**Background**

Electricians fit plugs to flexible cables for machines in workshops and on building sites, and refit them when a cable is damaged. They need a straight, rewirable industrial cable plug with three phases and earth, for supplies coded at the 1 h position of IEC 60309-2.

**Goals**

- Carry 16 A continuously at 400 V, with at least 5.5 mm clearance and 6.3 mm creepage between poles.
- Accept any cable of 6 to 15 mm, with cores of 1 to 2.5 mm² stripped 10 to 12 mm.
- Withstand 150 N of withdrawal at the grip, 80 N of cable pull and 50 N on each pin.
- Keep splashes out (IP44) when wired and plugged in.
- Close without separate fasteners, and open only with a tool.
- Keep its hold on the cable through daily handling.
- Stay within 145 mm long as delivered, 75 mm high and 160 g.

**Constraints**

- The socket fixes the front: shroud 49.5 mm outside, at least 42.8 inside and 37 deep; key 6 wide and 4.1 high; three 5 mm pins and one 7 mm earth pin at 90 degrees on a 21.5 mm circle, tips 1 mm behind the rim, earth 150 degrees from the key.
- The socket's sprung lid needs a catch opposite the key, about 80 mm behind the rim.
- Volume is 200,000 a year. This is a middle-priced trade product, so cost matters, but wiring time matters too.
- The maker moulds plastic fittings and turns small brass parts. Assembly is by hand with small presses; there is no gluing or welding line.

---

**What the socket leaves open**

The standard settles the first 37 mm. Behind that I have about 108 mm for terminals, bending room for the cores, a seal and a cable grip. Three loads cross the plug: 50 N along each pin, 150 N from the hand to the front, and 80 N from the cable. The installer adds about 1 Nm at a terminal screw and 5 Nm at the cable entry.

Pins at 90 degrees on a 21.5 mm circle stand 15.2 mm apart. That spacing limits every metal diameter near the floor.

**Two halves that must meet at one angle**

The plug divides into a front body, which holds everything live, and a housing, which carries the grip, the lid's catch and the cable entry. The catch must end up opposite the key.

A threaded joint would need no screws, but at 3 mm pitch a 0.1 mm change in height turns the housing 12 degrees. Long screws would fix the angle, but they are the separate fasteners the brief rules out. I choose a twist lock: the housing goes on 48 degrees from shut and turns against a rib.

Lugs on the front body's collar run behind ledges in the housing. About 24 mm of lug bears 1.3 mm deep, so 150 N / 31 mm² gives about 5 MPa, which is low for PA6. Ramps lead the lugs in, and they end 0.03 mm tight, drawing the housing onto the flange.

A separate sprung latch snaps into a window and bars the way back. A thin screwdriver through that window releases it.

**Keeping splashes out of the twist joint**

The lock needs windows, so the seal must lie inside them. The collar is unbroken, and its end enters a groove in the housing. The groove's inner wall is a tongue 0.03 mm tight in the collar's mouth. The latch sits in a pocket open only to the outside. This saves a gasket but asks for close moulding.

**Pins and terminals in one piece**

A pin with a separate clamp would put another joint in the current path. Each pin is therefore turned from C360 brass with its terminal barrel behind it. A phase pin carries 16 A / 19.6 mm² = 0.8 A/mm². Its barrel, beside the screw, has about 19 mm² and carries the same density.

A shoulder, flush in the floor, takes the plugging force: 50 N / 17 mm² = 3 MPa. The shoulders are 8.5 mm on the phases and 9 mm on earth, which leaves 15.2 - 8.75 = 6.45 mm of creepage. At 9.5 mm all round only 5.7 mm would remain, and the plug would fail. Against withdrawal there is a knurl, and the terminal screw lies in a saddle behind the boss.

The 3.6 mm wire bore lies 0.7 mm off centre, so the screw side of a phase barrel is 2.4 mm thick, or four pitches of M3.5. The screw's round tip travels 3 mm of the 3.1 mm beneath it, so it closes on a 1 mm² core. Earth has two screws.

Screws pointing outward in four directions would make the electrician turn the plug. These fan over 96 degrees and are reached from one side. Walls round each terminal, 1.3 mm thick at the floor, keep stray strands apart.

**One entry for 6 and 15 mm cables**

A bar with two screws could hold the cable, but between 6 and 15 mm the cable's axis would shift 4.5 mm, dragging it sideways in the seal. Four jaws on bending fingers keep it central. They open to 15.2 mm and close to about 3.5 mm.

The gland nut has a 38 x 3 thread. In 3.5 turns it advances 10.5 mm, and its 35 degree cone pushes the jaws in. The cone consists of twelve ratchet ribs: the jaws' heels climb ramps on tightening and meet steps on loosening.

One rubber lip for the whole range would stretch from 5.2 to 15 mm, or 188%. A grommet squeezed by the nut would leak whenever the nut was slack. I use four lips of 5.2, 7.2, 9.2 and 11.2 mm, and the installer tears off those that are too small. The worst stretch is then 8 / 5.2, or 54%. The seal's rim is squeezed in its own groove, whatever the nut does.

**Where the length and mass go**

The barrels end at 57 mm behind the rim, earth at 61.5. The seal's lips lie at 97 to 102, the jaws' teeth end near 120 and the nut at 128. The cores bend in between, with 50 mm of sheath removed.

The four pins hold about 6,400 mm³ of brass, or 55 g. That leaves about 105 g for the rest, so the housing is plastic with walls near 2 mm. A metal housing would also need earthing.

**What the tools ask of the shapes**

At 200,000 a year, moulds pay for themselves.

- **Front body:** PA6 V0. Two jaws form the waist, lugs and latch pocket, and a small slide cores the key against sink. Terminal channels open to the rear.
- **Housing:** PA6 V0, in one piece. The mould's halves part through the fin, with a core from each end and a slide for the top windows. Steel passing through the windows forms the backs of the locking ledges.
- **Gland nut:** PA6 V0. An inner core leaves the ribs, then a threaded sleeve unscrews.
- **Latch and clamping ring:** PA6 V0 and PA6. The ring has a slide behind each finger.
- **Cable seal:** moulded EPDM, with its flash kept off the bead and lips.
- **Pins:** turned, knurled, cross drilled and tapped.

The only bought parts are five zinc-plated M3.5 x 8 screws with round tips.

**Putting it together**

Press the pins in from the front, cross holes toward their channels. Start the screws, leaving 3.1 mm of each wire bore free under their tips. Press the latch in from the side. Push on the housing and turn it until it clicks. Seat the seal, then the clamping ring, and run the nut on loosely. Nothing is glued or welded.

**Check against the brief**

- **Socket face:** met. The shroud is 49.5 mm at the band; its bore is 42.8 mm at the floor and wider at the rim. Pins and key follow the given sizes.
- **Current:** 0.8 A/mm² in the phase pins; terminal heating is to be tested.
- **Clearance:** 6.45 mm between shoulders at the floor and 7.95 mm between barrels, both above 5.5. The path from the screw heads round their walls is to be measured.
- **Creepage:** 6.45 mm along the floor, with little to spare: the 0.15 mm above 6.3 must cover the tolerances of the pins' places and shoulders, which are to be worked out. Round the terminal walls it is to be measured.
- **Cable and cores:** met for size: the jaws pass 15 mm and close below 6 mm, and the screws close on 1 mm². A core stripped 12 mm leaves 1.5 mm bare behind a phase barrel, inside walls that reach 3 mm past it. That the sheath reaches all the lips is to be tested.
- **150 N withdrawal:** 5 MPa on the lugs; the complete joint is to be tested.
- **80 N cable pull:** to be tested. On a soft 6 mm cable I estimate 340 N of jaw force x 0.35 friction = 120 N.
- **50 N on each pin:** met for plugging, at 3 MPa, where moist PA6 yields near 40. Withdrawal is to be tested.
- **IP44:** to be tested. It rests on a 0.03 mm fit without a gasket, and on the installer tearing off the right lips. A 45 mm diameter in PA6 varies by more than 0.03 mm in moulding, so before release the tongue must be made tight enough to cover the tolerances of both parts, or the groove given a gasket.
- **Closing and opening:** met for the housing, which has no separate fasteners and whose latch needs a screwdriver. Missed at the gland nut, which comes off by hand; whether a finger can then reach the terminals through the neck is to be tested. Before release, the neck must get a catch that keeps the nut on until a screwdriver frees it, which complicates the moulds and costs some wiring time. Its place, spring and release have to be worked out, because tightening carries the nut's thread 10.5 mm along the neck, where the catch would stand. The model doesn't have this catch yet.
- **Lasting hold on the cable:** the ratchet resists loosening; to be tested. Fingers closed on cables under about 10 mm may keep a slight set; whether they open again for 15 mm at a refit must be tried, and if not, they need a thinner or longer leaf.
- **Lid catch:** the fin ends 83 mm behind the rim; its fit under socket lids is to be tested.
- **Size:** met, at 128 mm long and 64.6 mm high over fin and nose.
- **Mass:** met by estimate, at about 139 g.
- **Cost:** not costed; pieces, moulds and assembly are to be priced before release.
- **Wiring time:** not shown. Screws reached from one side should help, but a fitting has to be timed, with the nut's catch included.

design.py (build123d, millimetres) builds the pieces and their assembly, and ends with product, the parts list, where each made piece names the folder of its shop programs. Its other words: bodies: what moves as one, the first standing still; joins: how the copies of a body hold; joints: a tree, each at 0 in the pose drawn; after: joints that move first; holds_by: the pair that keeps a setting, or hand, or load; stops: copies that meet at the end of a range; followers: pushed along until they touch; order: each copy with the way it comes from, and how far; show: about six seconds of the product at work; stands: false if it is held, hung or bolted down; comes_out: pulls right out; limbs: a latch, tab or flap that bends as part of its piece; yearly: how many are made in a year; spec: the ratings, loads, sizes and flows of such a product; turn: leaves its place by turning; tools: tool points with their payload.

FILE: design.py
"""Industrial cable plug, IEC 60309-2, 16 A, 3P+E, 1 h, IP44, as delivered: terminals open, gland slack."""
from math import cos, hypot, radians, sin, tan

from build123d import *

# In each piece z runs from its front end toward the cable, y points to the fin, and angles count from x.

DRAFT = 0.6
SLOPE = tan(radians(DRAFT))
WALL = 1.9
PLAY = 0.2
RELIEF = 0.25  # height of the marks

# Mating face: IEC 60309-2, 16 A, 3P+E
SHROUD_R, SHROUD_BORE_R, SHROUD_DEPTH = 49.5 / 2, 42.8 / 2, 37
KEY_W, KEY_H = 6, 4.1
PIN_CIRCLE_R, PIN_SETBACK = 21.5 / 2, 1
EARTH_ANGLE = 60  # 1 h: 150 degrees from the key

# Front body
BAND_L, WAIST_R, WAIST_END = 9, 23.4, 33
FLANGE_R, FLANGE_FACE_R, FLANGE_Z, JOINT_Z = 28.3, 26, 36, 39
NOSE_R, AXIS_HEIGHT = 5, 31
KEY_L = BAND_L - 0.4
KEY_CORE_W, KEY_CORE_L = 1.8, 5.4  # the key is cored from below against sink
PANEL_W, PANEL_END, PANEL_CORNER, PANEL_LINE = 30, 30.7, 3, 0.6
MARK_L, MARK_W = 6.5, 7
FLOOR_Z = 39.2  # rear of the floor
COLLAR_R, COLLAR_BORE_R, COLLAR_END = 24.4, 22.6, 49.3
GUARD_T, GUARD_OVER = 1.3, 3  # walls round the terminals
CHANNEL_W, CHANNEL_L = 6.4, 9
SCREW_SIDE, SCREW_FAN = 285, 48  # all screws are reached from one side

# Twist lock; a place on it is (angle of the side, from, to across that side)
TWIST, PULL_OFF = 48, 35
OPEN_STOP = TWIST + 3  # past the mark, so that the lugs enter freely at it
WINDOWS = [(90, -9.2, -2), (90, 2, 9.2), (0, -15, 1), (180, 7, 18)]
WINDOW_Z, WINDOW_L, WINDOW_CORNER = 3.9, 4.3, 0.8
LUG_HALF = 9.5
LUGS = [(90, -LUG_HALF, LUG_HALF), (0, -13.5, 1.3), (180, 8, 18.3)]
LUG_R, LUG_L, RAMP_L, RAMP_H = 25.9, 3.6, 4.3, 0.5
LUG_Z = JOINT_Z + WINDOW_Z - 0.1  # 0.03 tight on the ledges, which draws the housing onto the flange
STOP_W, OPEN_STOP_W, STOP_LEAD = 2.5, 4, 0.8

# Latch, on the far side, in a blind pocket in the collar's outside; its z counts from the flange
LATCH_SIDE, LATCH_Z, LATCH_END = 180, 0.5, 6.8
LEAF_R, LEAF_T, LEAF_TIP_T, LEAF_END, LEAF_L = 17, 2.4, 1.4, 3.3, 12
TOOTH_W, TOOTH_Z, TOOTH_R, TOOTH_SWING = 4, 3.9, 27.5, 1.6  # pocket and window let the pressed tooth swing aside
PEG_Y, PEG_W, PEG_L = 13.1, 2.4, 4.5
POCKET_R, POCKET_T, LATCH_WINDOW_Z = 15.1, 1.2, 3.5
LATCH_PRESS = 6.8  # degrees, with a screwdriver through the latch's window
CRUSH, CRUSH_R = 0.15, 0.4  # ribs on both sides of the peg

# Housing
LIP_R, LIP_L, RING_R, RING_L = 29.2, 1.4, 28.2, 12
RING_MARK_L, RING_MARK_ARC = 5, 7
RING_BORE_R, LEDGE_R, GROOVE_END = LUG_R + 0.3, COLLAR_R + PLAY, 7.9
TONGUE_R, TONGUE_Z = 22.72, 8.4  # sealing tongue, 0.03 tight in the collar's mouth
SHELL_R, SHELL_END, NECK_R, NECK_Z = 23.5, 24.5, 17.3, 32
SPINE_W, SPINE_FLARE, SPINE_BLEND, SHOULDER_BLEND, ROOT_BLEND = 13, 6, 8, 3, 1
GRIP_R, GRIP_Z, GRIP_T, GRIP_RISE = 22.2, 39, 2.3, 45
FIN_TOP, FIN_R, FIN_END, FIN_W, FIN_FOOT_W, FIN_CAP, FIN_WEB = 33.6, 21.2, 44, 6, 11, 1.7, 2
THREAD_D, THREAD_PITCH, THREAD_Z = 38, 3, 56  # moulded thread, drawn plain behind its first turn
LEAD_ANGLE, LEAD_Z = 85, 54  # where the first turn starts
HOUSING_L = 65.5
SEAT_R, SEAT_W, SEAT_Z, SEAT_BORE_R = 12.2, 2, 40.3, 11  # ring groove for the seal's rim
STEP_R, STEP_Z = SEAT_R + SEAT_W, 44  # the step that takes the clamping ring's thrust
RIB_W, RIB_L, RIB_POINT = 1.8, 9, 3  # keys in the neck against the nut's drag
NECK_BORE_R = NECK_R - WALL

# Gland nut
LENGTH, NUT_L = 128, 35
NUT_Z = LENGTH - NUT_L
SKIRT_R, SKIRT_BORE_R, SKIRT_L = 22.8, 21.5, 8
NUT_R, NUT_MID_R, NUT_MID_Z, NUT_END_R, DOME_Z = 22.1, 21.5, 18, 19.2, 31.5
FLUTES, FLUTE_ANGLE, FLUTE_R, FLUTE_FLANK = 6, 8.5, 20.2, 42
SPANNER, FLAT_W, FLAT_END = 42, 3.4, 17.5
CABLE_HOLE_R, NUT_THREAD_Z, DOME_T = 8.2, 3.5, 1.8
NUT_ROOM_R, CONE_R, CONE_ANGLE, CONE_END = 17.3, 16.4, 35, 34.1
RATCHET_TEETH, RATCHET_TIP_W, RATCHET_ROOT_W, RATCHET_OFFSET = 12, 3.1, 4.8, 1.4  # the ribs that make up the cone
NUT_TURNS = 3.5  # from slack to tight on the thinnest cable
NUT_STOP_Z = JOINT_Z + HOUSING_L - NUT_Z + NUT_TURNS * THREAD_PITCH

# Cable seal: lips for cables of 6 to 8, to 10, to 12.5 and to 15; those that are too small are torn off at their webs
LIP_BORES, SEAL_LIP_T, SEAL_LIP_L, SEAL_LIP_Z, SEAL_WEB = (5.2, 7.2, 9.2, 11.2), 1, 1, 18, 0.5  # all on a sheath cut back by 50
SEAL_L, SEAL_WALL, SEAL_ROOT_R, SEAL_CREST_R = 24, 1.3, 11.5, 8.8
RIM_T, RIM_BEAD, RIM_L = 1.3, 2.5, STEP_Z - SEAT_Z  # the groove squeezes the bead by 20%, whatever the nut does

# Clamping ring, for cables of 6 to 15: the jaws close from 15.2 to under 3.5, and stand parallel there
CLAMP_Z, CLAMP_BASE_L = JOINT_Z + STEP_Z, 6
FINGERS, FINGER_R, FINGER_T, FINGER_ROOT_W, FINGER_TIP_W, FINGER_FLEX = 4, 13.5, 1.8, 13, 9, 12
HEEL_R, HEEL_X, HEEL_Z = 7, 9.5, 29.5  # the ball face on which the cone bears
JAW_R, JAW_Z, JAW_W, JAW_FACE_W, JAW_FLARE = 7.6, 29.2, 5.5, 2.6, 19
JAW_TEETH, JAW_PITCH, JAW_TOOTH_H = 5, 1.9, 0.4
FINGER_BEND = 21  # degrees
FINGER_ANGLES = [i * 360 / FINGERS for i in range(FINGERS)]

# Pins: contact diameter, tip radius, shoulder and barrel diameters, length, depth of the wire bore, screw places
PHASE = dict(d=5, tip=1.8, shoulder=8.5, barrel=7, length=56, depth=10.5, screws=[51.5])
EARTH = dict(d=7, tip=1.5, shoulder=9, barrel=7.5, length=60.5, depth=11, screws=[51.5, 57.8])
CONTACT_L, SHOULDER_L = SHROUD_DEPTH - PIN_SETBACK, 1  # the shoulder lies flush in the floor
KNURL_OVER, KNURL_END, KNURL_LEAD, PIN_EDGE = 0.2, 42.5, 0.5, 0.3
TIGHT = 0.09  # of the seat as turned; the knurl's crests add about 0.3 and are drawn plain
WIRE_BORE = 3.6  # pillar terminal for 1 to 2.5 mm2, stripped 10 to 12
WIRE_OFFSET = 0.7  # the bore lies off centre, for four pitches of thread

# Terminal screw: M3.5x8 with a cheese head, and a round tip that fills the wire bore
SCREW_D, SCREW_PITCH, SCREW_L, SCREW_TIP_R, HEAD_D, HEAD_H = 3.5, 0.6, 8, 1.6, 6, 2.4
SCREW_OPEN, SCREW_TRAVEL = 3.1, 3  # room under the tip as delivered; run down, it leaves 0.3 mm2

# Each pole: its pin, and its place with x along the screws
POLES = [(pin, Rot(Z=EARTH_ANGLE + 90 * i) * Pos(PIN_CIRCLE_R, 0) * Rot(Z=SCREW_SIDE + fan - EARTH_ANGLE - 90 * i))
         for i, (pin, fan) in enumerate([(EARTH, SCREW_FAN), (PHASE, -SCREW_FAN), (PHASE, 0), (PHASE, 0)])]


def outline(*corners, on=Plane.XZ):
    """A face through corners (u, v) or (u, v, radius); by default the half section of a round piece."""
    with BuildSketch() as sketch:
        with BuildLine():
            Polyline([c[:2] for c in corners], close=True)
        make_face()
        for u, v, radius in (c for c in corners if len(c) == 3):
            fillet(sketch.vertices().sort_by_distance((u, v, 0))[0], radius)
    return on * sketch.face()


def side(angle, r=0):
    """The plane that faces outward at this angle, r from the axis; its y runs along the plug."""
    c, s = cos(radians(angle)), sin(radians(angle))
    return Plane((r * c, r * s, 0), x_dir=(-s, c, 0), z_dir=(c, s, 0))


def pad(face, inner, outer):
    """What a face on a side plane covers of the tube between two radii."""
    with BuildPart() as part:
        extrude(face, 2 * outer, dir=face.location.z_axis.direction)
        revolve(outline((inner, -1), (outer, -1), (outer, LENGTH), (inner, LENGTH)), mode=Mode.INTERSECT)
    return part.part


def drafted(face, length, angle=DRAFT):
    """A face drawn out along its plane's normal, its sides leaning in by the angle."""
    plane = Plane(face.center(), z_dir=face.location.z_axis.direction)
    with BuildPart() as part:
        extrude(face, length, dir=plane.z_dir)
        draft(part.faces().sort_by(Axis(plane.origin, plane.z_dir))[1:-1], plane, angle)
    return part.part


def edges_on(part, r, z0, z1):
    """The edges that lie on the cylinder of radius r, between z0 and z1."""
    return [e for e in part.edges() if all(abs(hypot(p.X, p.Y) - r) < 0.01 and z0 < p.Z < z1 for p in e.positions([0, 0.5, 1]))]


def keyhole(pin, grow):
    """The room round a barrel and its screws."""
    with BuildSketch() as sketch:
        Circle(pin["barrel"] / 2 + PLAY + grow)
        Rectangle(CHANNEL_L + (0 if grow else 0.5), CHANNEL_W + 2 * grow, align=(Align.MIN, Align.CENTER))
    return Pos(Z=FLOOR_Z) * sketch.face()


def latch_face(r, u0, u1, z0=LATCH_Z, z1=LEAF_END):
    """A rectangle square to the latch's tooth, r from the axis."""
    return outline((u0, z0), (u1, z0), (u1, z1), (u0, z1), on=side(0, r))


def latch_pocket():
    """The latch's room in the front body, open to the outside only: for the tooth, the leaf, its foot and the peg."""
    half, front, back = TOOTH_W / 2, LATCH_Z - PLAY, LEAF_END + PLAY
    with BuildPart() as pocket:
        room = outline((-half - TOOTH_SWING, front), (LEAF_L, front), (LEAF_L, back), (half + PLAY, back),
                       (half + PLAY, LATCH_END + PLAY), (-half - TOOTH_SWING, LATCH_END + PLAY), on=side(0, POCKET_R))
        add(drafted(room, LEDGE_R - POCKET_R, -DRAFT))
        add(drafted(latch_face(LEAF_R, LEAF_L - 1, PEG_Y + PEG_W), LEDGE_R - LEAF_R, -DRAFT))
        extrude(latch_face(LEAF_R, PEG_Y, PEG_Y + PEG_W), PEG_L + PLAY, dir=(-1, 0, 0))
    return Pos(Z=JOINT_Z) * Rot(Z=LATCH_SIDE) * pocket.part


def make_front_body():
    collar_draft, seat_end = (COLLAR_END - FLOOR_Z) * SLOPE, PIN_SETBACK + KNURL_END
    with BuildPart() as body:
        # Shroud, flange, floor and collar
        revolve(outline(
            (0, SHROUD_DEPTH), (SHROUD_BORE_R, SHROUD_DEPTH, 0.5), (SHROUD_BORE_R + SHROUD_DEPTH * SLOPE, 0),
            (SHROUD_R, 0, 0.8), (SHROUD_R, BAND_L, 0.8), (WAIST_R, BAND_L + 1), (WAIST_R, WAIST_END),
            (SHROUD_R, WAIST_END + 0.4, 0.6), (SHROUD_R, FLANGE_Z), (FLANGE_FACE_R, FLANGE_Z + 0.05),
            (FLANGE_R, FLANGE_Z + 0.8, 0.5), (FLANGE_R, JOINT_Z, 0.5), (COLLAR_R, JOINT_Z), (COLLAR_R, COLLAR_END, 0.5),
            (COLLAR_BORE_R + collar_draft, COLLAR_END), (COLLAR_BORE_R, FLOOR_Z, 0.5), (0, FLOOR_Z)))
        # Key on the band, nose on the flange
        key_top = SHROUD_R + KEY_H
        key = [(KEY_W / 2, -WAIST_R + 0.5), (KEY_W / 2, -key_top, KEY_W / 2 - 0.1)]
        extrude(outline(*key, *[(-u, *rest) for u, *rest in key[::-1]], on=Plane.XY), KEY_L, dir=(0, 0, 1))
        with BuildSketch(mode=Mode.PRIVATE) as coring:
            with Locations((0, KEY_L / 2)):
                SlotOverall(KEY_CORE_L, KEY_CORE_W, rotation=90)
        add(drafted(side(270, WAIST_R + 0.5) * coring.face(), KEY_W, -2), mode=Mode.SUBTRACT)
        with BuildSketch(Plane.XY.offset(FLANGE_Z + 0.5)):
            with Locations((0, NOSE_R - AXIS_HEIGHT)):
                Circle(NOSE_R)
            Circle(SHROUD_R, mode=Mode.SUBTRACT)
        extrude(amount=JOINT_Z - FLANGE_Z - 0.6)
        # Frame of the name panel, marks for shut and open
        with BuildSketch(mode=Mode.PRIVATE) as frame:
            with Locations((0, PANEL_END / 2)):
                RectangleRounded(PANEL_W, PANEL_END, PANEL_CORNER)
            offset(amount=-PANEL_LINE, mode=Mode.SUBTRACT)
            split(bisect_by=Plane.ZX.offset(BAND_L))
        add(pad(side(0) * frame.face(), WAIST_R - 0.5, WAIST_R + RELIEF))
        for angle in (90 - TWIST / 2, 90 + TWIST / 2):
            base = WAIST_END - MARK_L
            add(pad(outline((-MARK_W / 2, base), (MARK_W / 2, base), (0, WAIST_END - 0.2), on=side(angle)), WAIST_R - 0.5, WAIST_R + RELIEF))
        # Locking lugs, each led by a ramp
        for angle, u0, u1 in LUGS:
            knee = [(u1 - RAMP_L, LUG_Z + LUG_L), (u1 - RAMP_L, LUG_Z)]
            add(pad(outline(*knee, (u0, LUG_Z), (u0, LUG_Z + LUG_L), on=side(angle)), COLLAR_R - 0.5, LUG_R))
            add(pad(outline(*knee, (u1, LUG_Z + RAMP_H), (u1, LUG_Z + LUG_L), on=side(angle)), COLLAR_R - 0.5, LUG_R - PLAY))
        # Keyhole walls
        for pin, place in POLES:
            add(drafted(place * keyhole(pin, GUARD_T), PIN_SETBACK + pin["length"] + GUARD_OVER - FLOOR_Z))
            add(drafted(place * keyhole(pin, 0), 30, -DRAFT), mode=Mode.SUBTRACT)
        # Walls that shut the latch's pocket off from the wiring room
        for r, u0, u1, top in ((POCKET_R - POCKET_T, -TOOTH_W / 2 - TOOTH_SWING, TOOTH_W / 2, LATCH_END), (POCKET_R, 0, PEG_Y, LEAF_END),
                               (LEAF_R - PEG_L - PLAY, PEG_Y, PEG_Y + PEG_W, LEAF_END)):
            with BuildSketch(mode=Mode.PRIVATE) as bay:
                with Locations((r - POCKET_T, (u0 + u1) / 2)):
                    RectangleRounded(COLLAR_R, u1 - u0 + 2 * (POCKET_T + PLAY), 0.8, align=(Align.MIN, Align.CENTER))
                Circle(COLLAR_R - 0.8, mode=Mode.INTERSECT)
            add(drafted(Pos(Z=FLOOR_Z) * Rot(Z=LATCH_SIDE) * bay.face(), JOINT_Z + top + PLAY + POCKET_T - FLOOR_Z))
        add(latch_pocket(), mode=Mode.SUBTRACT)
        # Bosses, with a recess for the pin's shoulder in front and a saddle for its screw behind
        for pin, place in POLES:
            boss, seat = pin["barrel"] / 2 + GUARD_T, (pin["barrel"] + KNURL_OVER - TIGHT) / 2
            recess, stop, top = (pin["shoulder"] + PLAY) / 2, SHROUD_DEPTH + SHOULDER_L, PIN_SETBACK + pin["screws"][0]
            with Locations(place * Pos(Z=FLOOR_Z)):
                Cone(boss + (top - FLOOR_Z) * SLOPE, boss, top - FLOOR_Z, align=(Align.CENTER, Align.CENTER, Align.MIN))
            hole = outline((0, FLANGE_Z), (recess, FLANGE_Z), (recess, stop), (seat, stop), (seat, seat_end), (seat + 0.08, seat_end + 0.2),
                           (seat + PLAY, top), (0, top))
            revolve(place * hole, place.z_axis, mode=Mode.SUBTRACT)
            with Locations(place * Pos(Z=top) * Rot(Y=90)):
                Cylinder((SCREW_D + PLAY) / 2, boss + 1, align=(Align.CENTER, Align.CENTER, Align.MIN), mode=Mode.SUBTRACT)
    return body.part


def windows():
    """The openings of the ring, from the ledges outward; the last is the latch's."""
    openings = []
    half = TOOTH_W / 2 + TOOTH_SWING
    for angle, u0, u1, z in [*((*window, WINDOW_Z) for window in WINDOWS), (LATCH_SIDE, -half, half, LATCH_WINDOW_Z)]:
        with BuildPart() as opening:
            with BuildSketch(side(angle, LIP_R + 1)):
                with Locations(((u0 + u1) / 2, z + WINDOW_L / 2)):
                    RectangleRounded(u1 - u0, WINDOW_L + 0.25, WINDOW_CORNER)
            extrude(amount=15, dir=-side(angle).z_dir, taper=DRAFT)
            Cylinder(LEDGE_R, 2 * RING_L, mode=Mode.SUBTRACT)
        openings.append(opening.part)
    return openings


def waist(inset, start, end):
    """The housing's middle, inset from its skin: a shoulder down to the neck, and a spine under the fin."""
    taper = SLOPE * (end - start) / 2 if inset else 0
    wide = SHELL_R + SHELL_END * (SHELL_R - NECK_R) / (NECK_Z - SHELL_END)
    half, shift = SPINE_W / 2 - inset, inset / 3
    flare = half + end * tan(radians(SPINE_FLARE))
    with BuildPart() as part:
        cone = outline((0, -shift), (wide - inset, -shift), (NECK_R - inset + taper, NECK_Z - shift, SPINE_BLEND + 1 + inset),
                       (NECK_R - inset + taper / 3, end + 1), (0, end + 1))
        revolve(Rot(Z=-90) * cone)
        extrude(outline((-flare, 1), (flare, 1), (half, end + 1), (-half, end + 1)), FIN_TOP, dir=(0, 1, 0))
        fillet([e for e in part.edges(Select.NEW) if abs(e.center().X) > half and e.center().Z < end], SPINE_BLEND + inset)
        barrel = outline((0, start), (SHELL_R - inset + taper, start), (SHELL_R - inset - taper, end), (0, end))
        revolve(Rot(Z=-90) * barrel, mode=Mode.INTERSECT)
        skin = part.faces().sort_by(SortBy.AREA)[-1]
        fillet([e for e in skin.edges() if SHELL_END - 3 < e.center().Z < end - 0.1], SHOULDER_BLEND - inset)
    return part.part


def fin():
    """The lug for the socket's lid: a curved cap that flares forward, on a thin web."""
    centre = (FIN_TOP - FIN_R, GRIP_Z)
    with BuildSketch() as profile:
        with BuildLine():
            cap = CenterArc(centre, FIN_R, -63, 63)
            tail = Polyline(cap @ 1, (FIN_TOP, FIN_END), (FIN_TOP - FIN_CAP, FIN_END))
            hook = RadiusArc(tail @ 1, (SHELL_R + 2, GRIP_Z + GRIP_T - 0.4), 9)
            Polyline(hook @ 1, ((cap @ 0).X, GRIP_Z + 1), cap @ 0)
        make_face()
    with BuildSketch() as pocket:
        with Locations(centre):
            Circle(FIN_R - FIN_CAP)
            Rectangle(FIN_R, FIN_R, align=(Align.MIN, Align.MAX), mode=Mode.INTERSECT)
    with BuildPart() as part:
        with BuildSketch(Plane.XZ):
            with BuildLine():
                flare = TangentArc((FIN_W / 2, GRIP_Z - 1), (FIN_FOOT_W / 2, GRIP_Z - FIN_R), tangent=(0, -1))
                Polyline(flare @ 1, (-1, GRIP_Z - FIN_R), (-1, FIN_END + 1), (FIN_W / 2, FIN_END + 1), flare @ 0)
            make_face()
        extrude(amount=FIN_TOP + 1, dir=(0, 1, 0))
        add(drafted(Plane.YZ * profile.face(), FIN_FOOT_W), mode=Mode.INTERSECT)
        fillet([e for e in part.edges() if e.bounding_box().min.X > 1 and e.center().Y > SHELL_R + 2], 0.5)
        add(drafted(Plane.YZ.offset(FIN_WEB / 2) * pocket.face(), FIN_FOOT_W, -1), mode=Mode.SUBTRACT)
        mirror(about=Plane.YZ)
    return part.part


def finger_flange():
    """A thin disc round the neck that rises to the fin."""
    front, back, thin = GRIP_Z - 0.2, GRIP_Z - 0.2 + GRIP_T, (GRIP_R + 1) * SLOPE
    top = FIN_TOP - FIN_CAP / 2
    with BuildPart() as part:
        with BuildSketch(Plane.XY.offset(front - 1)):
            with BuildLine():
                rim = CenterArc((0, 0), GRIP_R, -90, 90 + GRIP_RISE)
                flank = Spline(rim @ 1, (FIN_W / 2 - 0.1, top), tangents=(rim % 1, (0, 1)), tangent_scalars=(1.3, 0.9))
                Polyline(flank @ 1, (0, top), rim @ 0)
            make_face()
        extrude(amount=GRIP_T + 2, dir=(0, 0, 1))
        extrude(outline((0, front), (GRIP_R + 1, front + thin), (GRIP_R + 1, back - thin), (0, back)), FIN_TOP, both=True, mode=Mode.INTERSECT)
        fillet([e for e in part.edges() if e.center().X > 2 and e.length > GRIP_T + 1], 0.7)
        mirror(about=Plane.YZ)
    return part.part


def first_turn():
    """The start of the neck's thread, which shows before the nut's skirt."""
    root, crest = NECK_R - 0.3, THREAD_D / 2 - 0.1
    with BuildPart() as turn:
        with BuildLine() as helix:
            Helix(THREAD_PITCH, 0.95 * THREAD_PITCH, NECK_R)
        sweep(outline((root, -1.2), (crest, -0.35), (crest, 0.35), (root, 1.2)), helix.line, is_frenet=True)
        extrude(outline((root, -1), (crest + 1, -1), (crest, 5), on=Plane.XY), 1.4, both=True, mode=Mode.SUBTRACT)
    return Pos(Z=LEAD_Z) * Rot(Z=LEAD_ANGLE) * turn.part


def make_housing():
    shoulder, seat_wall = COLLAR_END + PLAY / 2 - JOINT_Z, STEP_Z - SEAL_LIP_T
    with BuildPart() as housing:
        # Ring, waist, neck with its thread, finger flange and fin
        revolve(outline((0, 0), (LIP_R, 0, 0.5), (LIP_R, LIP_L, 0.6), (RING_R, LIP_L + 1, 0.8), (RING_R, RING_L - 0.2, 1.2), (SHELL_R - 1, RING_L + 0.2), (0, RING_L + 0.2)))
        add(waist(0, RING_L - 1, GRIP_Z + 0.6))
        revolve(outline((0, GRIP_Z + 1), (NECK_R, GRIP_Z + 1), (NECK_R, THREAD_Z - 1), (THREAD_D / 2, THREAD_Z),
                        (THREAD_D / 2, HOUSING_L - 0.4), (THREAD_D / 2 - 0.6, HOUSING_L), (0, HOUSING_L)))
        add(finger_flange())
        add(fin())
        # Blends at the roots of ring, fin and flange
        fillet(edges_on(housing, SHELL_R, RING_L - 1, RING_L + 1) + edges_on(housing, NECK_R, GRIP_Z + 1, FIN_END), ROOT_BLEND)
        fillet([e for e in edges_on(housing, SHELL_R, GRIP_Z - FIN_R, GRIP_Z) if abs(e.center().X) < FIN_WEB or e.center().Y > NECK_R and e.center().Z < SHELL_END - 1.5], ROOT_BLEND)
        fillet(edges_on(housing, NECK_R, GRIP_Z - 1, GRIP_Z + 1), ROOT_BLEND)
        add(first_turn())
        # Wiring room, groove and tongue for the collar, groove for the seal, and the neck's bore with its pointed keys
        add(waist(WALL, TONGUE_Z - 1, GRIP_Z), mode=Mode.SUBTRACT)
        revolve(outline(
            (0, 0), (RING_BORE_R + 0.1, 0), (RING_BORE_R, GROOVE_END), (LEDGE_R, GROOVE_END), (LEDGE_R - 0.03, shoulder),
            (TONGUE_R + 0.02, shoulder), (TONGUE_R, TONGUE_Z + 0.7), (TONGUE_R - 0.3, TONGUE_Z), (NECK_BORE_R, TONGUE_Z),
            (NECK_BORE_R, GRIP_Z), (SEAT_BORE_R - 0.1, GRIP_Z), (SEAT_BORE_R, seat_wall), (SEAT_R, seat_wall, 0.4),
            (SEAT_R + 0.03, SEAT_Z), (STEP_R - 0.04, SEAT_Z), (STEP_R, STEP_Z), (NECK_BORE_R, STEP_Z),
            (NECK_BORE_R + (HOUSING_L - STEP_Z) * SLOPE, HOUSING_L), (0, HOUSING_L)), mode=Mode.SUBTRACT)
        flank = [(RIB_W / 2, STEP_Z), (RIB_W / 2 - 0.05, STEP_Z + RIB_L - RIB_POINT), (0.3, STEP_Z + RIB_L)]
        for angle in FINGER_ANGLES:
            add(pad(outline(*flank, *[(-u, z) for u, z in flank[::-1]], on=side(angle)), STEP_R, NECK_R - 1))
        # A ledge before each window, and the ribs that stop the twist at shut and open
        for angle, u0, u1 in WINDOWS:
            u0, u1 = u0 + WINDOW_CORNER, u1 - WINDOW_CORNER
            add(pad(outline((u0 + 0.3, 0), (u1 - 0.3, 0), (u1, WINDOW_Z + 1), (u0, WINDOW_Z + 1), on=side(angle)), LEDGE_R + 0.05, RING_R - 1))
        for angle, u0, width in [*((angle, nose, STOP_W) for angle, _, nose in LUGS), (90 - OPEN_STOP, -LUG_HALF, -OPEN_STOP_W)]:
            u1, lean, front = u0 + width, width * SLOPE, WINDOW_Z + 0.5
            rib = outline((u0 + lean, front + STOP_LEAD), (u0 + width / 4, front), (u1 - 2 * lean, front),
                          (u1, GROOVE_END + 0.5), (u0, GROOVE_END + 0.5), on=side(angle))
            add(pad(rib, LEDGE_R + 0.05, RING_R - 1))
        add(windows(), mode=Mode.SUBTRACT)
        fillet(edges_on(housing, RING_R, LATCH_WINDOW_Z - 0.3, WINDOW_Z + WINDOW_L + 0.3), 0.5)
        # Pointer to the shroud's marks
        mark = outline(*[(RING_R * cos(radians(TWIST + i * RING_MARK_ARC) / 2), WINDOW_Z + abs(i) * RING_MARK_L) for i in (-1, 0, 1)], on=side(0))
        add(pad(mark, RING_R - RELIEF, LIP_R), mode=Mode.SUBTRACT)
    return housing.part


def make_latch():
    half, middle = TOOTH_W / 2, (LATCH_Z + LEAF_END) / 2
    with BuildPart() as latch:
        # Tooth: steep to opening, sloped to closing and to the housing's rim; the ledges pass before it
        add(drafted(latch_face(LEAF_R, -half, half, z1=LATCH_END), TOOTH_R - LEAF_R))
        extrude(outline((LEAF_R, -half), (RING_BORE_R, -half), (TOOTH_R, 0.25 - half), (TOOTH_R, 1.2 - half), (COLLAR_R + 1, half), (LEAF_R, half),
                        on=Plane.XY), LATCH_END, dir=(0, 0, 1), mode=Mode.INTERSECT)
        extrude(outline((LEAF_R, 0), (COLLAR_R - PLAY, 0), (COLLAR_R - PLAY, TOOTH_Z), (TOOTH_R, TOOTH_Z + 0.1), (TOOTH_R, TOOTH_Z + 1.1),
                        (LUG_R, LATCH_END), (LEAF_R, LATCH_END)), TOOTH_W, both=True, mode=Mode.INTERSECT)
        # Tapered leaf, and peg with crush ribs
        leaf = outline((0, 0), (LEAF_TIP_T, 0), (LEAF_T, PEG_Y), (LEAF_TIP_T, PEG_Y + PEG_W), (0, PEG_Y + PEG_W), on=Plane((LEAF_R, 0, LATCH_Z)))
        extrude(leaf, LEAF_END - LATCH_Z, dir=(0, 0, 1))
        extrude(latch_face(LEAF_R, PEG_Y, PEG_Y + PEG_W), PEG_L, dir=(-1, 0, 0))
        chamfer(latch.faces().sort_by(Axis.X)[0].edges(), 0.4)
        with Locations(side(0, LEAF_R).location * Pos(PEG_Y + PEG_W / 2, middle)), GridLocations(PEG_W + 2 * (CRUSH - CRUSH_R), 1.4, 2, 2):
            Cylinder(CRUSH_R, PEG_L - 1, align=(Align.CENTER, Align.CENTER, Align.MAX))
    return latch.part


def nut_bore():
    """Half section of the nut's inside without its ribs: skirt, thread, stop shoulder and dome."""
    return outline(
        (0, 0), (SKIRT_BORE_R, 0), (SKIRT_BORE_R - 0.8, NUT_THREAD_Z - 1, 0.8), (THREAD_D / 2, NUT_THREAD_Z), (THREAD_D / 2, NUT_STOP_Z),
        (NUT_ROOM_R, NUT_STOP_Z), (NUT_ROOM_R - 0.2, DOME_Z - 0.8, 0.8), (CABLE_HOLE_R + 2, NUT_L - DOME_T),
        (CABLE_HOLE_R, CONE_END), (0, CONE_END))


def cone_rib():
    """One tooth of the cone that closes the jaws. It is turned about an axis beside the nut's, so that
    a jaw's heel climbs a gentle ramp on tightening, and meets a step on loosening."""
    beside, end = Pos(0, -RATCHET_OFFSET), CONE_END + 0.3
    narrow = CONE_R - (end - NUT_STOP_Z) * tan(radians(CONE_ANGLE))
    with BuildPart() as rib:
        section = outline((CONE_R, NUT_STOP_Z), (THREAD_D / 2 + 0.5, NUT_STOP_Z), (NECK_R + 0.5, DOME_Z), (CABLE_HOLE_R + 2, end), (narrow, end))
        revolve(beside * Rot(Z=180) * section, Axis(beside.position, (0, 0, 1)))
        flank = [(CABLE_HOLE_R - 1, RATCHET_TIP_W / 2), (THREAD_D / 2 + 1, RATCHET_ROOT_W / 2)]
        plan = outline(*flank, *[(r, -u) for r, u in flank[::-1]], on=-Plane.XY.offset(end))
        add(drafted(plan, end - NUT_STOP_Z), mode=Mode.INTERSECT)
    return rib.part


def make_gland_nut():
    flank = 5 * tan(radians(FLUTE_FLANK))
    with BuildPart() as flute:
        groove = outline((FLUTE_R - 0.5, 0, 2.2), (FLUTE_R - 0.5 + flank, -5), (FLUTE_R - 0.5 + flank, 5), on=Plane.XY.offset(SKIRT_L))
        extrude(groove, DOME_Z - SKIRT_L, dir=(-1.2 * SLOPE, 0, 1))
        # Spanner flat, round at its end
        with BuildSketch(side(0, SPANNER / 2 + FLAT_END * SLOPE).location * Rot(X=-DRAFT)):
            SlotOverall(2 * FLAT_END, FLAT_W, rotation=90)
        extrude(amount=-2, mode=Mode.SUBTRACT)
    with BuildPart() as nut:
        with BuildSketch(Plane.XZ) as cap:
            with BuildLine():
                wall = ThreePointArc((NUT_R, SKIRT_L), (NUT_MID_R, NUT_MID_Z), (NUT_END_R, DOME_Z))
                dome = SagittaArc(wall @ 1, (CABLE_HOLE_R + 2, NUT_L), -0.3)
                Polyline(dome @ 1, (0, NUT_L), (0, SKIRT_L), wall @ 0)
            make_face()
            fillet(cap.vertices().sort_by_distance(wall @ 1)[0], 2.5)
        revolve()
        with PolarLocations(0, FLUTES):
            add(flute.part, mode=Mode.SUBTRACT)
        revolve(outline((0, 0), (SKIRT_R, 0), (SKIRT_R - SKIRT_L * SLOPE, SKIRT_L, 0.4), (0, SKIRT_L)))
        skin = nut.faces().sort_by(SortBy.AREA)[-1]
        fillet(skin.edges().filter_by(GeomType.BSPLINE), 1)
        revolve(nut_bore(), mode=Mode.SUBTRACT)
        rib = cone_rib()
        with PolarLocations(0, RATCHET_TEETH):
            add(rib)
        revolve(outline((0, DOME_Z), (CABLE_HOLE_R, DOME_Z), (CABLE_HOLE_R, CONE_END), (CABLE_HOLE_R + 0.4, NUT_L), (0, NUT_L)), mode=Mode.SUBTRACT)
    return nut.part


def clamp_bore():
    """The room inside the base and the fingers, up to the jaws' first tooth."""
    across = 2 * (FINGER_R - FINGER_T)
    with BuildSketch() as sketch:
        Rectangle(across, across)
        chamfer(sketch.vertices(), (across - FINGER_ROOT_W) / 2 - PLAY / 2)
    return drafted(sketch.face(), JAW_Z)


def jaw():
    """A toothed jaw, steep against the cable's pull, under a crowned back that stiffens the finger's end."""
    face = Pos(JAW_R, 0, JAW_Z) * Rot(Y=JAW_FLARE)
    land, half, bevel = 0.4, JAW_W / 2, (JAW_W - JAW_FACE_W) / 2
    teeth = [(x, i * JAW_PITCH + z) for i in range(JAW_TEETH) for x, z in ((JAW_TOOTH_H, -0.35), (0, 0), (0, land))]
    length, start = teeth[-1][1], CLAMP_BASE_L + FINGER_FLEX
    with BuildPart() as part:
        with BuildSketch(side(0, HEEL_X)):
            with BuildLine():
                heel = CenterArc((0, HEEL_Z), HEEL_R, -14, 98)
                Polyline(heel @ 1, (0, (heel @ 1).Y), (0, start), (FINGER_R - HEEL_X - 0.2, start), heel @ 0)
            make_face()
        revolve(axis=Axis((HEEL_X, 0, 0), (0, 0, -1)), revolution_arc=180)
        split(bisect_by=Plane.YZ.offset(FINGER_R - FINGER_T))
        extrude(face * outline((5, -0.5), *teeth, (3.2, length), (5.5, length / 2)), HEEL_R + 1, both=True)
        flank = [(0, half - bevel), (bevel, half), (2 * HEEL_R, half - 0.1)]
        section = outline(*flank, *[(x, -y) for x, y in flank[::-1]], on=Plane.XY)
        extrude(face * section, FINGER_FLEX, both=True, mode=Mode.INTERSECT)
    return part.part


def make_clamping_ring():
    base_r, half = NECK_BORE_R - PLAY, RIB_W / 2 + PLAY
    edge = [(FINGER_ROOT_W / 2 + 2, 0), (FINGER_ROOT_W / 2 + 2, CLAMP_BASE_L), (FINGER_ROOT_W / 2, CLAMP_BASE_L, 1.5), (FINGER_TIP_W / 2, JAW_Z, 1)]
    leaf = outline(*edge, *[(-u, *rest) for u, *rest in edge[::-1]], on=side(0, FINGER_R))
    flank = [(half + 0.8, 0), (half, 0.8), (half, CLAMP_BASE_L)]
    with BuildPart() as ring:
        Cylinder(NECK_BORE_R, CLAMP_BASE_L, align=(Align.CENTER, Align.CENTER, Align.MIN))
        for angle in FINGER_ANGLES:
            extrude(Rot(Z=angle) * leaf, 2 * FINGER_T, dir=-side(angle).z_dir)
            keyway = outline(*flank, *[(-u, z) for u, z in flank[::-1]], on=side(angle, STEP_R - PLAY))
            extrude(keyway, WALL, dir=side(angle).z_dir, mode=Mode.SUBTRACT)
        revolve(outline((0, 0), (base_r, 0), (base_r - JAW_Z * SLOPE, JAW_Z), (0, JAW_Z)), mode=Mode.INTERSECT)
        add(clamp_bore(), mode=Mode.SUBTRACT)
        add([Rot(Z=angle) * jaw() for angle in FINGER_ANGLES])
    return ring.part


def seal_hollow():
    """Half section of the room under the seal's sleeve and lips."""
    flange, sleeve = RIM_L - SEAL_LIP_T, SEAL_CREST_R - SEAL_WALL
    steps = [(d / 2 + SEAL_LIP_T, SEAL_LIP_Z + (i + k) * SEAL_LIP_L) for i, d in enumerate(LIP_BORES) for k in (0, 1)]
    return outline((0, 0), (SEAT_R, 0), (SEAT_R, flange), (SEAL_ROOT_R - SEAL_WALL, flange, 0.5), (sleeve, SEAL_L - 0.8, 0.4), *steps[::-1], (0, SEAL_LIP_Z))


def make_cable_seal():
    rim, bead = SEAT_R + RIM_T, SEAT_R + RIM_BEAD
    lips = [(d / 2, SEAL_LIP_Z + SEAL_WEB + (i + k) * SEAL_LIP_L) for i, d in enumerate(LIP_BORES) for k in (0, 1)]
    with BuildPart() as seal:
        # Beaded rim, sleeve inside the fingers, and a stepped funnel whose lips stretch over the sheath
        revolve(outline(
            (LIP_BORES[0] / 2, 0), (rim, 0), (rim, 0.5), (bead, 1.3), (bead, 1.8), (rim, 2.2), (rim, RIM_L, 0.5),
            (SEAL_ROOT_R, RIM_L), (SEAL_CREST_R, SEAL_L, 0.6), (SEAL_CREST_R - SEAL_WALL, SEAL_L, 0.6), *lips[:0:-1]))
        revolve(seal_hollow(), mode=Mode.SUBTRACT)
    return seal.part


def make_pin(d, tip, shoulder, barrel, length, depth, screws):
    r, seat, bore, back = d / 2, (barrel + KNURL_OVER) / 2, WIRE_BORE / 2, CONTACT_L + SHOULDER_L
    with BuildPart() as pin:
        # Contact, shoulder that takes the plugging force, knurled seat and barrel
        revolve(outline(
            (0, 0), (r, 0, tip), (r, CONTACT_L), (shoulder / 2, CONTACT_L), (shoulder / 2, back), (seat, back), (seat, KNURL_END),
            (barrel / 2, KNURL_END + KNURL_LEAD), (barrel / 2, length - PIN_EDGE), (barrel / 2 - PIN_EDGE, length), (0, length)))
        # Wire bore and tapped cross holes
        drilled = outline((0, length), (bore + PIN_EDGE, length), (bore, length - PIN_EDGE), (bore, length - depth), (0, length - depth - bore / tan(radians(59))))
        revolve(Pos(-WIRE_OFFSET, 0) * drilled, Axis((-WIRE_OFFSET, 0, 0), (0, 0, 1)), mode=Mode.SUBTRACT)
        with Locations([side(0, barrel / 2).location * Pos(0, z) for z in screws]):
            Hole(SCREW_D / 2, barrel / 2 + WIRE_OFFSET)
    return pin.part


def make_phase_pin():
    return make_pin(**PHASE)


def make_earth_pin():
    return make_pin(**EARTH)


def make_terminal_screw():
    r = SCREW_D / 2
    with BuildPart() as screw:
        revolve(outline((0, -SCREW_L), (r, -SCREW_L, SCREW_TIP_R), (r, 0), (HEAD_D / 2, 0), (HEAD_D / 2, HEAD_H, 0.6), (0, HEAD_H)))
        for angle in (0, 90):
            extrude(outline((-2, HEAD_H), (-0.6, 0.5), (0.6, 0.5), (2, HEAD_H), on=side(angle)), 0.4, both=True, mode=Mode.SUBTRACT)
    return screw.part


def at(depth):
    """A place on the plug's axis, so far behind the shroud's rim."""
    return Plane((-depth, 0, AXIS_HEIGHT), x_dir=(0, -1, 0), z_dir=(-1, 0, 0)).location


SCREW_PLACES = [at(PIN_SETBACK + z) * place * side(0, SCREW_OPEN + SCREW_L - WIRE_BORE / 2 - WIRE_OFFSET).location
                for pin, place in POLES for z in pin["screws"]]
LATCH_PLACE = at(JOINT_Z) * Rot(Z=LATCH_SIDE)

if __name__ == "__main__":
    phase_pin, terminal_screw = make_phase_pin(), make_terminal_screw()
    assembly = Compound(children=[
        at(0) * make_front_body(),  # Front body-1
        at(PIN_SETBACK) * POLES[0][1] * make_earth_pin(),  # Earth pin-1
        *[at(PIN_SETBACK) * place * phase_pin for _, place in POLES[1:]],  # Phase pin
        *[place * terminal_screw for place in SCREW_PLACES],  # Terminal screw
        LATCH_PLACE * make_latch(),  # Latch-1
        at(JOINT_Z) * make_housing(),  # Housing-1
        at(JOINT_Z + SEAT_Z) * make_cable_seal(),  # Cable seal-1
        at(CLAMP_Z) * make_clamping_ring(),  # Clamping ring-1
        at(NUT_Z) * Rot(Z=FLUTE_ANGLE) * make_gland_nut(),  # Gland nut-1
    ])


def point(place):
    return list(place.position)


def way(place):
    return list(place.z_axis.direction)


def finger(i):
    """A finger of the clamping ring, which bends inward in its leaf."""
    turn, bend_z = Rot(Z=FINGER_ANGLES[i]), CLAMP_BASE_L + FINGER_FLEX / 2
    x, y, _ = zip(point(turn * Pos(JAW_R - 0.3, -FINGER_ROOT_W / 2)), point(turn * Pos(HEEL_X + HEEL_R + 0.3, FINGER_ROOT_W / 2)))
    root = at(CLAMP_Z + bend_z) * turn * Pos(FINGER_R - FINGER_T / 2, 0) * Rot(X=90)
    return {"name": f"finger {i + 1}", "of": "Clamping ring-1", "box": [[min(x), min(y), bend_z], [max(x), max(y), JAW_Z + JAW_TEETH * JAW_PITCH]],
            "at": point(root), "axis": way(root), "range": [0, FINGER_BEND]}


GREY, REAR = "#dcdcd7 plastic", [-1, 0, 0]
SCREWS = [f"Terminal screw-{i + 1}" for i in range(len(SCREW_PLACES))]
PINS = ["Earth pin-1", "Phase pin-1", "Phase pin-2", "Phase pin-3"]
NECK_THREAD = {"male": True, "d": THREAD_D, "pitch": THREAD_PITCH, "from": [0, 0, THREAD_Z], "to": [0, 0, HOUSING_L]}
NUT_THREAD = {"male": False, "d": THREAD_D, "pitch": THREAD_PITCH, "from": [0, 0, NUT_THREAD_Z], "to": [0, 0, NUT_STOP_Z]}
SCREW_TURN, NUT_TURN = 360 * SCREW_TRAVEL / SCREW_PITCH, 360 * NUT_TURNS
SCREW_OFF, NUT_OFF = 360 * 5.5, 360 * 2.5  # back until they leave their threads
UNLOCKED = {"latch": LATCH_PRESS, "twist.turn": TWIST}
LEAF_ROOT = Pos(LEAF_R + LEAF_T / 2, LEAF_L - 0.5)

product = {
    "name": "CEE industrial plug 16 A 3P+E",
    "yearly": 200000,
    "pieces": {
        "Front body": {"folder": "front_body", "material": "PA6 V0", "finish": GREY},
        "Housing": {"folder": "housing", "material": "PA6 V0", "finish": GREY, "threads": [NECK_THREAD]},
        "Gland nut": {"folder": "gland_nut", "material": "PA6 V0", "finish": GREY, "threads": [NUT_THREAD]},
        "Latch": {"folder": "latch", "material": "PA6 V0", "finish": "black plastic"},
        "Clamping ring": {"folder": "clamping_ring", "material": "PA6", "finish": "black plastic"},
        "Cable seal": {"folder": "cable_seal", "material": "rubber EPDM", "finish": "black rubber"},
        "Earth pin": {"folder": "earth_pin", "material": "brass C360", "finish": "brass"},
        "Phase pin": {"folder": "phase_pin", "material": "brass C360", "finish": "brass"},
        "Terminal screw": {"bought": "terminal screw M3.5x8, cheese head, round tip, 8.8, zinc plated", "material": "steel", "finish": "zinc steel",
                           "threads": [{"male": True, "d": SCREW_D, "pitch": SCREW_PITCH, "from": [0, 0, 0], "to": [0, 0, -SCREW_L]}]},
    },
    "bodies": {"front": ["Front body-1"], "housing": ["Housing-1", "Cable seal-1", "Clamping ring-1"], "nut": ["Gland nut-1"],
               **{f"screw {i + 1}": [screw] for i, screw in enumerate(SCREWS)}},
    # The pins are knurled, and locked by the shoulder in front and the screw behind; the latch's peg holds by crush ribs
    "joins": [[copy, "Front body-1", "press"] for copy in (*PINS, "Latch-1")],
    "joints": [
        # A bayonet: it slides only when turned to the open mark
        {"name": "twist", "type": "turn-slide", "on": "front", "moves": "housing", "at": point(at(JOINT_Z)), "axis": REAR,
         "range": {"turn": [0, OPEN_STOP], "slide": [0, PULL_OFF]}, "comes_out": True,
         "after": UNLOCKED, "holds_by": ["Latch-1", "Housing-1"]},
        {"name": "gland", "type": "screw", "on": "housing", "moves": "nut", "at": point(at(NUT_Z)), "axis": [1, 0, 0], "pitch": THREAD_PITCH,
         "range": [-NUT_OFF, NUT_TURN], "comes_out": True},
        *[{"name": f"terminal {i + 1}", "type": "screw", "on": "front", "moves": f"screw {i + 1}", "at": point(place), "axis": way(place * Rot(X=180)),
           "pitch": SCREW_PITCH, "range": [-SCREW_OFF, SCREW_TURN], "comes_out": True,
           "after": {**UNLOCKED, "twist.slide": PULL_OFF}} for i, place in enumerate(SCREW_PLACES)],
    ],
    "stops": [{"joint": "twist.turn", "at": 0, "between": ["Housing-1", "Front body-1"]},
              {"joint": "twist.turn", "at": OPEN_STOP, "between": ["Housing-1", "Front body-1"]},
              {"joint": "gland", "at": NUT_TURN, "between": ["Gland nut-1", "Housing-1"]}],
    "limbs": [{"name": "latch", "of": "Latch-1", "box": [[0, -TOOTH_W, 0], [TOOTH_R + 1, LEAF_ROOT.position.Y, LATCH_END + 0.1]],
               "at": point(LATCH_PLACE * LEAF_ROOT), "axis": [1, 0, 0], "range": [0, LATCH_PRESS]},
              *[finger(i) for i in range(FINGERS)]],
    "followers": [{"joint": f"finger {i + 1}", "between": [f"finger {i + 1}", "Gland nut-1"], "toward": -1} for i in range(FINGERS)],
    "order": [
        {"put": ["Front body-1"]},
        {"put": PINS, "from": [1, 0, 0], "travel": 70},
        *[{"put": [screw], "from": way(place), "travel": 10} for screw, place in zip(SCREWS, SCREW_PLACES)],
        {"put": ["Latch-1"], "from": [0, 1, 0], "travel": 20},
        {"put": ["Housing-1"], "turn": {"at": point(at(JOINT_Z)), "axis": REAR, "angle": TWIST}, "from": REAR, "travel": PULL_OFF},
        {"put": ["Cable seal-1"], "from": REAR, "travel": 35},
        {"put": ["Clamping ring-1"], "from": REAR, "travel": 35},
        {"put": ["Gland nut-1"], "from": REAR, "travel": 40},
    ],
    "show": [{"move": {"latch": LATCH_PRESS}, "seconds": 0.4}, {"move": {"twist.turn": TWIST}, "seconds": 0.7}, {"move": {"twist.slide": PULL_OFF}, "seconds": 0.8},
             {"move": {f"terminal {i + 1}": SCREW_TURN for i in range(len(SCREWS))}, "seconds": 1},
             {"move": {"twist.slide": 0}, "seconds": 0.8}, {"move": {"twist.turn": 0}, "seconds": 0.7},
             {"move": {"latch": 0}, "seconds": 0.2}, {"move": {"gland": NUT_TURN}, "seconds": 2}],
    "stands": False,  # held in the hand or by its socket
    # The 1 h coding has no fixed voltage: 400 V is what the insulation is laid out for
    # The fault current holds behind the supply's 16 A fuse, and IP44 when wired and plugged in
    "spec": {"mates": [["Front body-1", "CEE 16 4 plug"]], "volts": 400, "amps": 16, "hz": 50, "ka": 10, "watts_lost": 1, "ip": 44, "grams": 125,
             "size": [LENGTH, None, None],
             "loads": [{"on": "Housing-1", "newtons": 150, "way": REAR}, {"on": "Clamping ring-1", "newtons": 80, "way": REAR},
                       {"on": "Phase pin-1", "newtons": 50, "way": REAR}, {"joint": "gland", "newton_metres": 5}, {"joint": "terminal 3", "newton_metres": 1}],
             "swap": {"pull": REAR, "grip": "Housing-1", "live": False, "tools": False}},
}
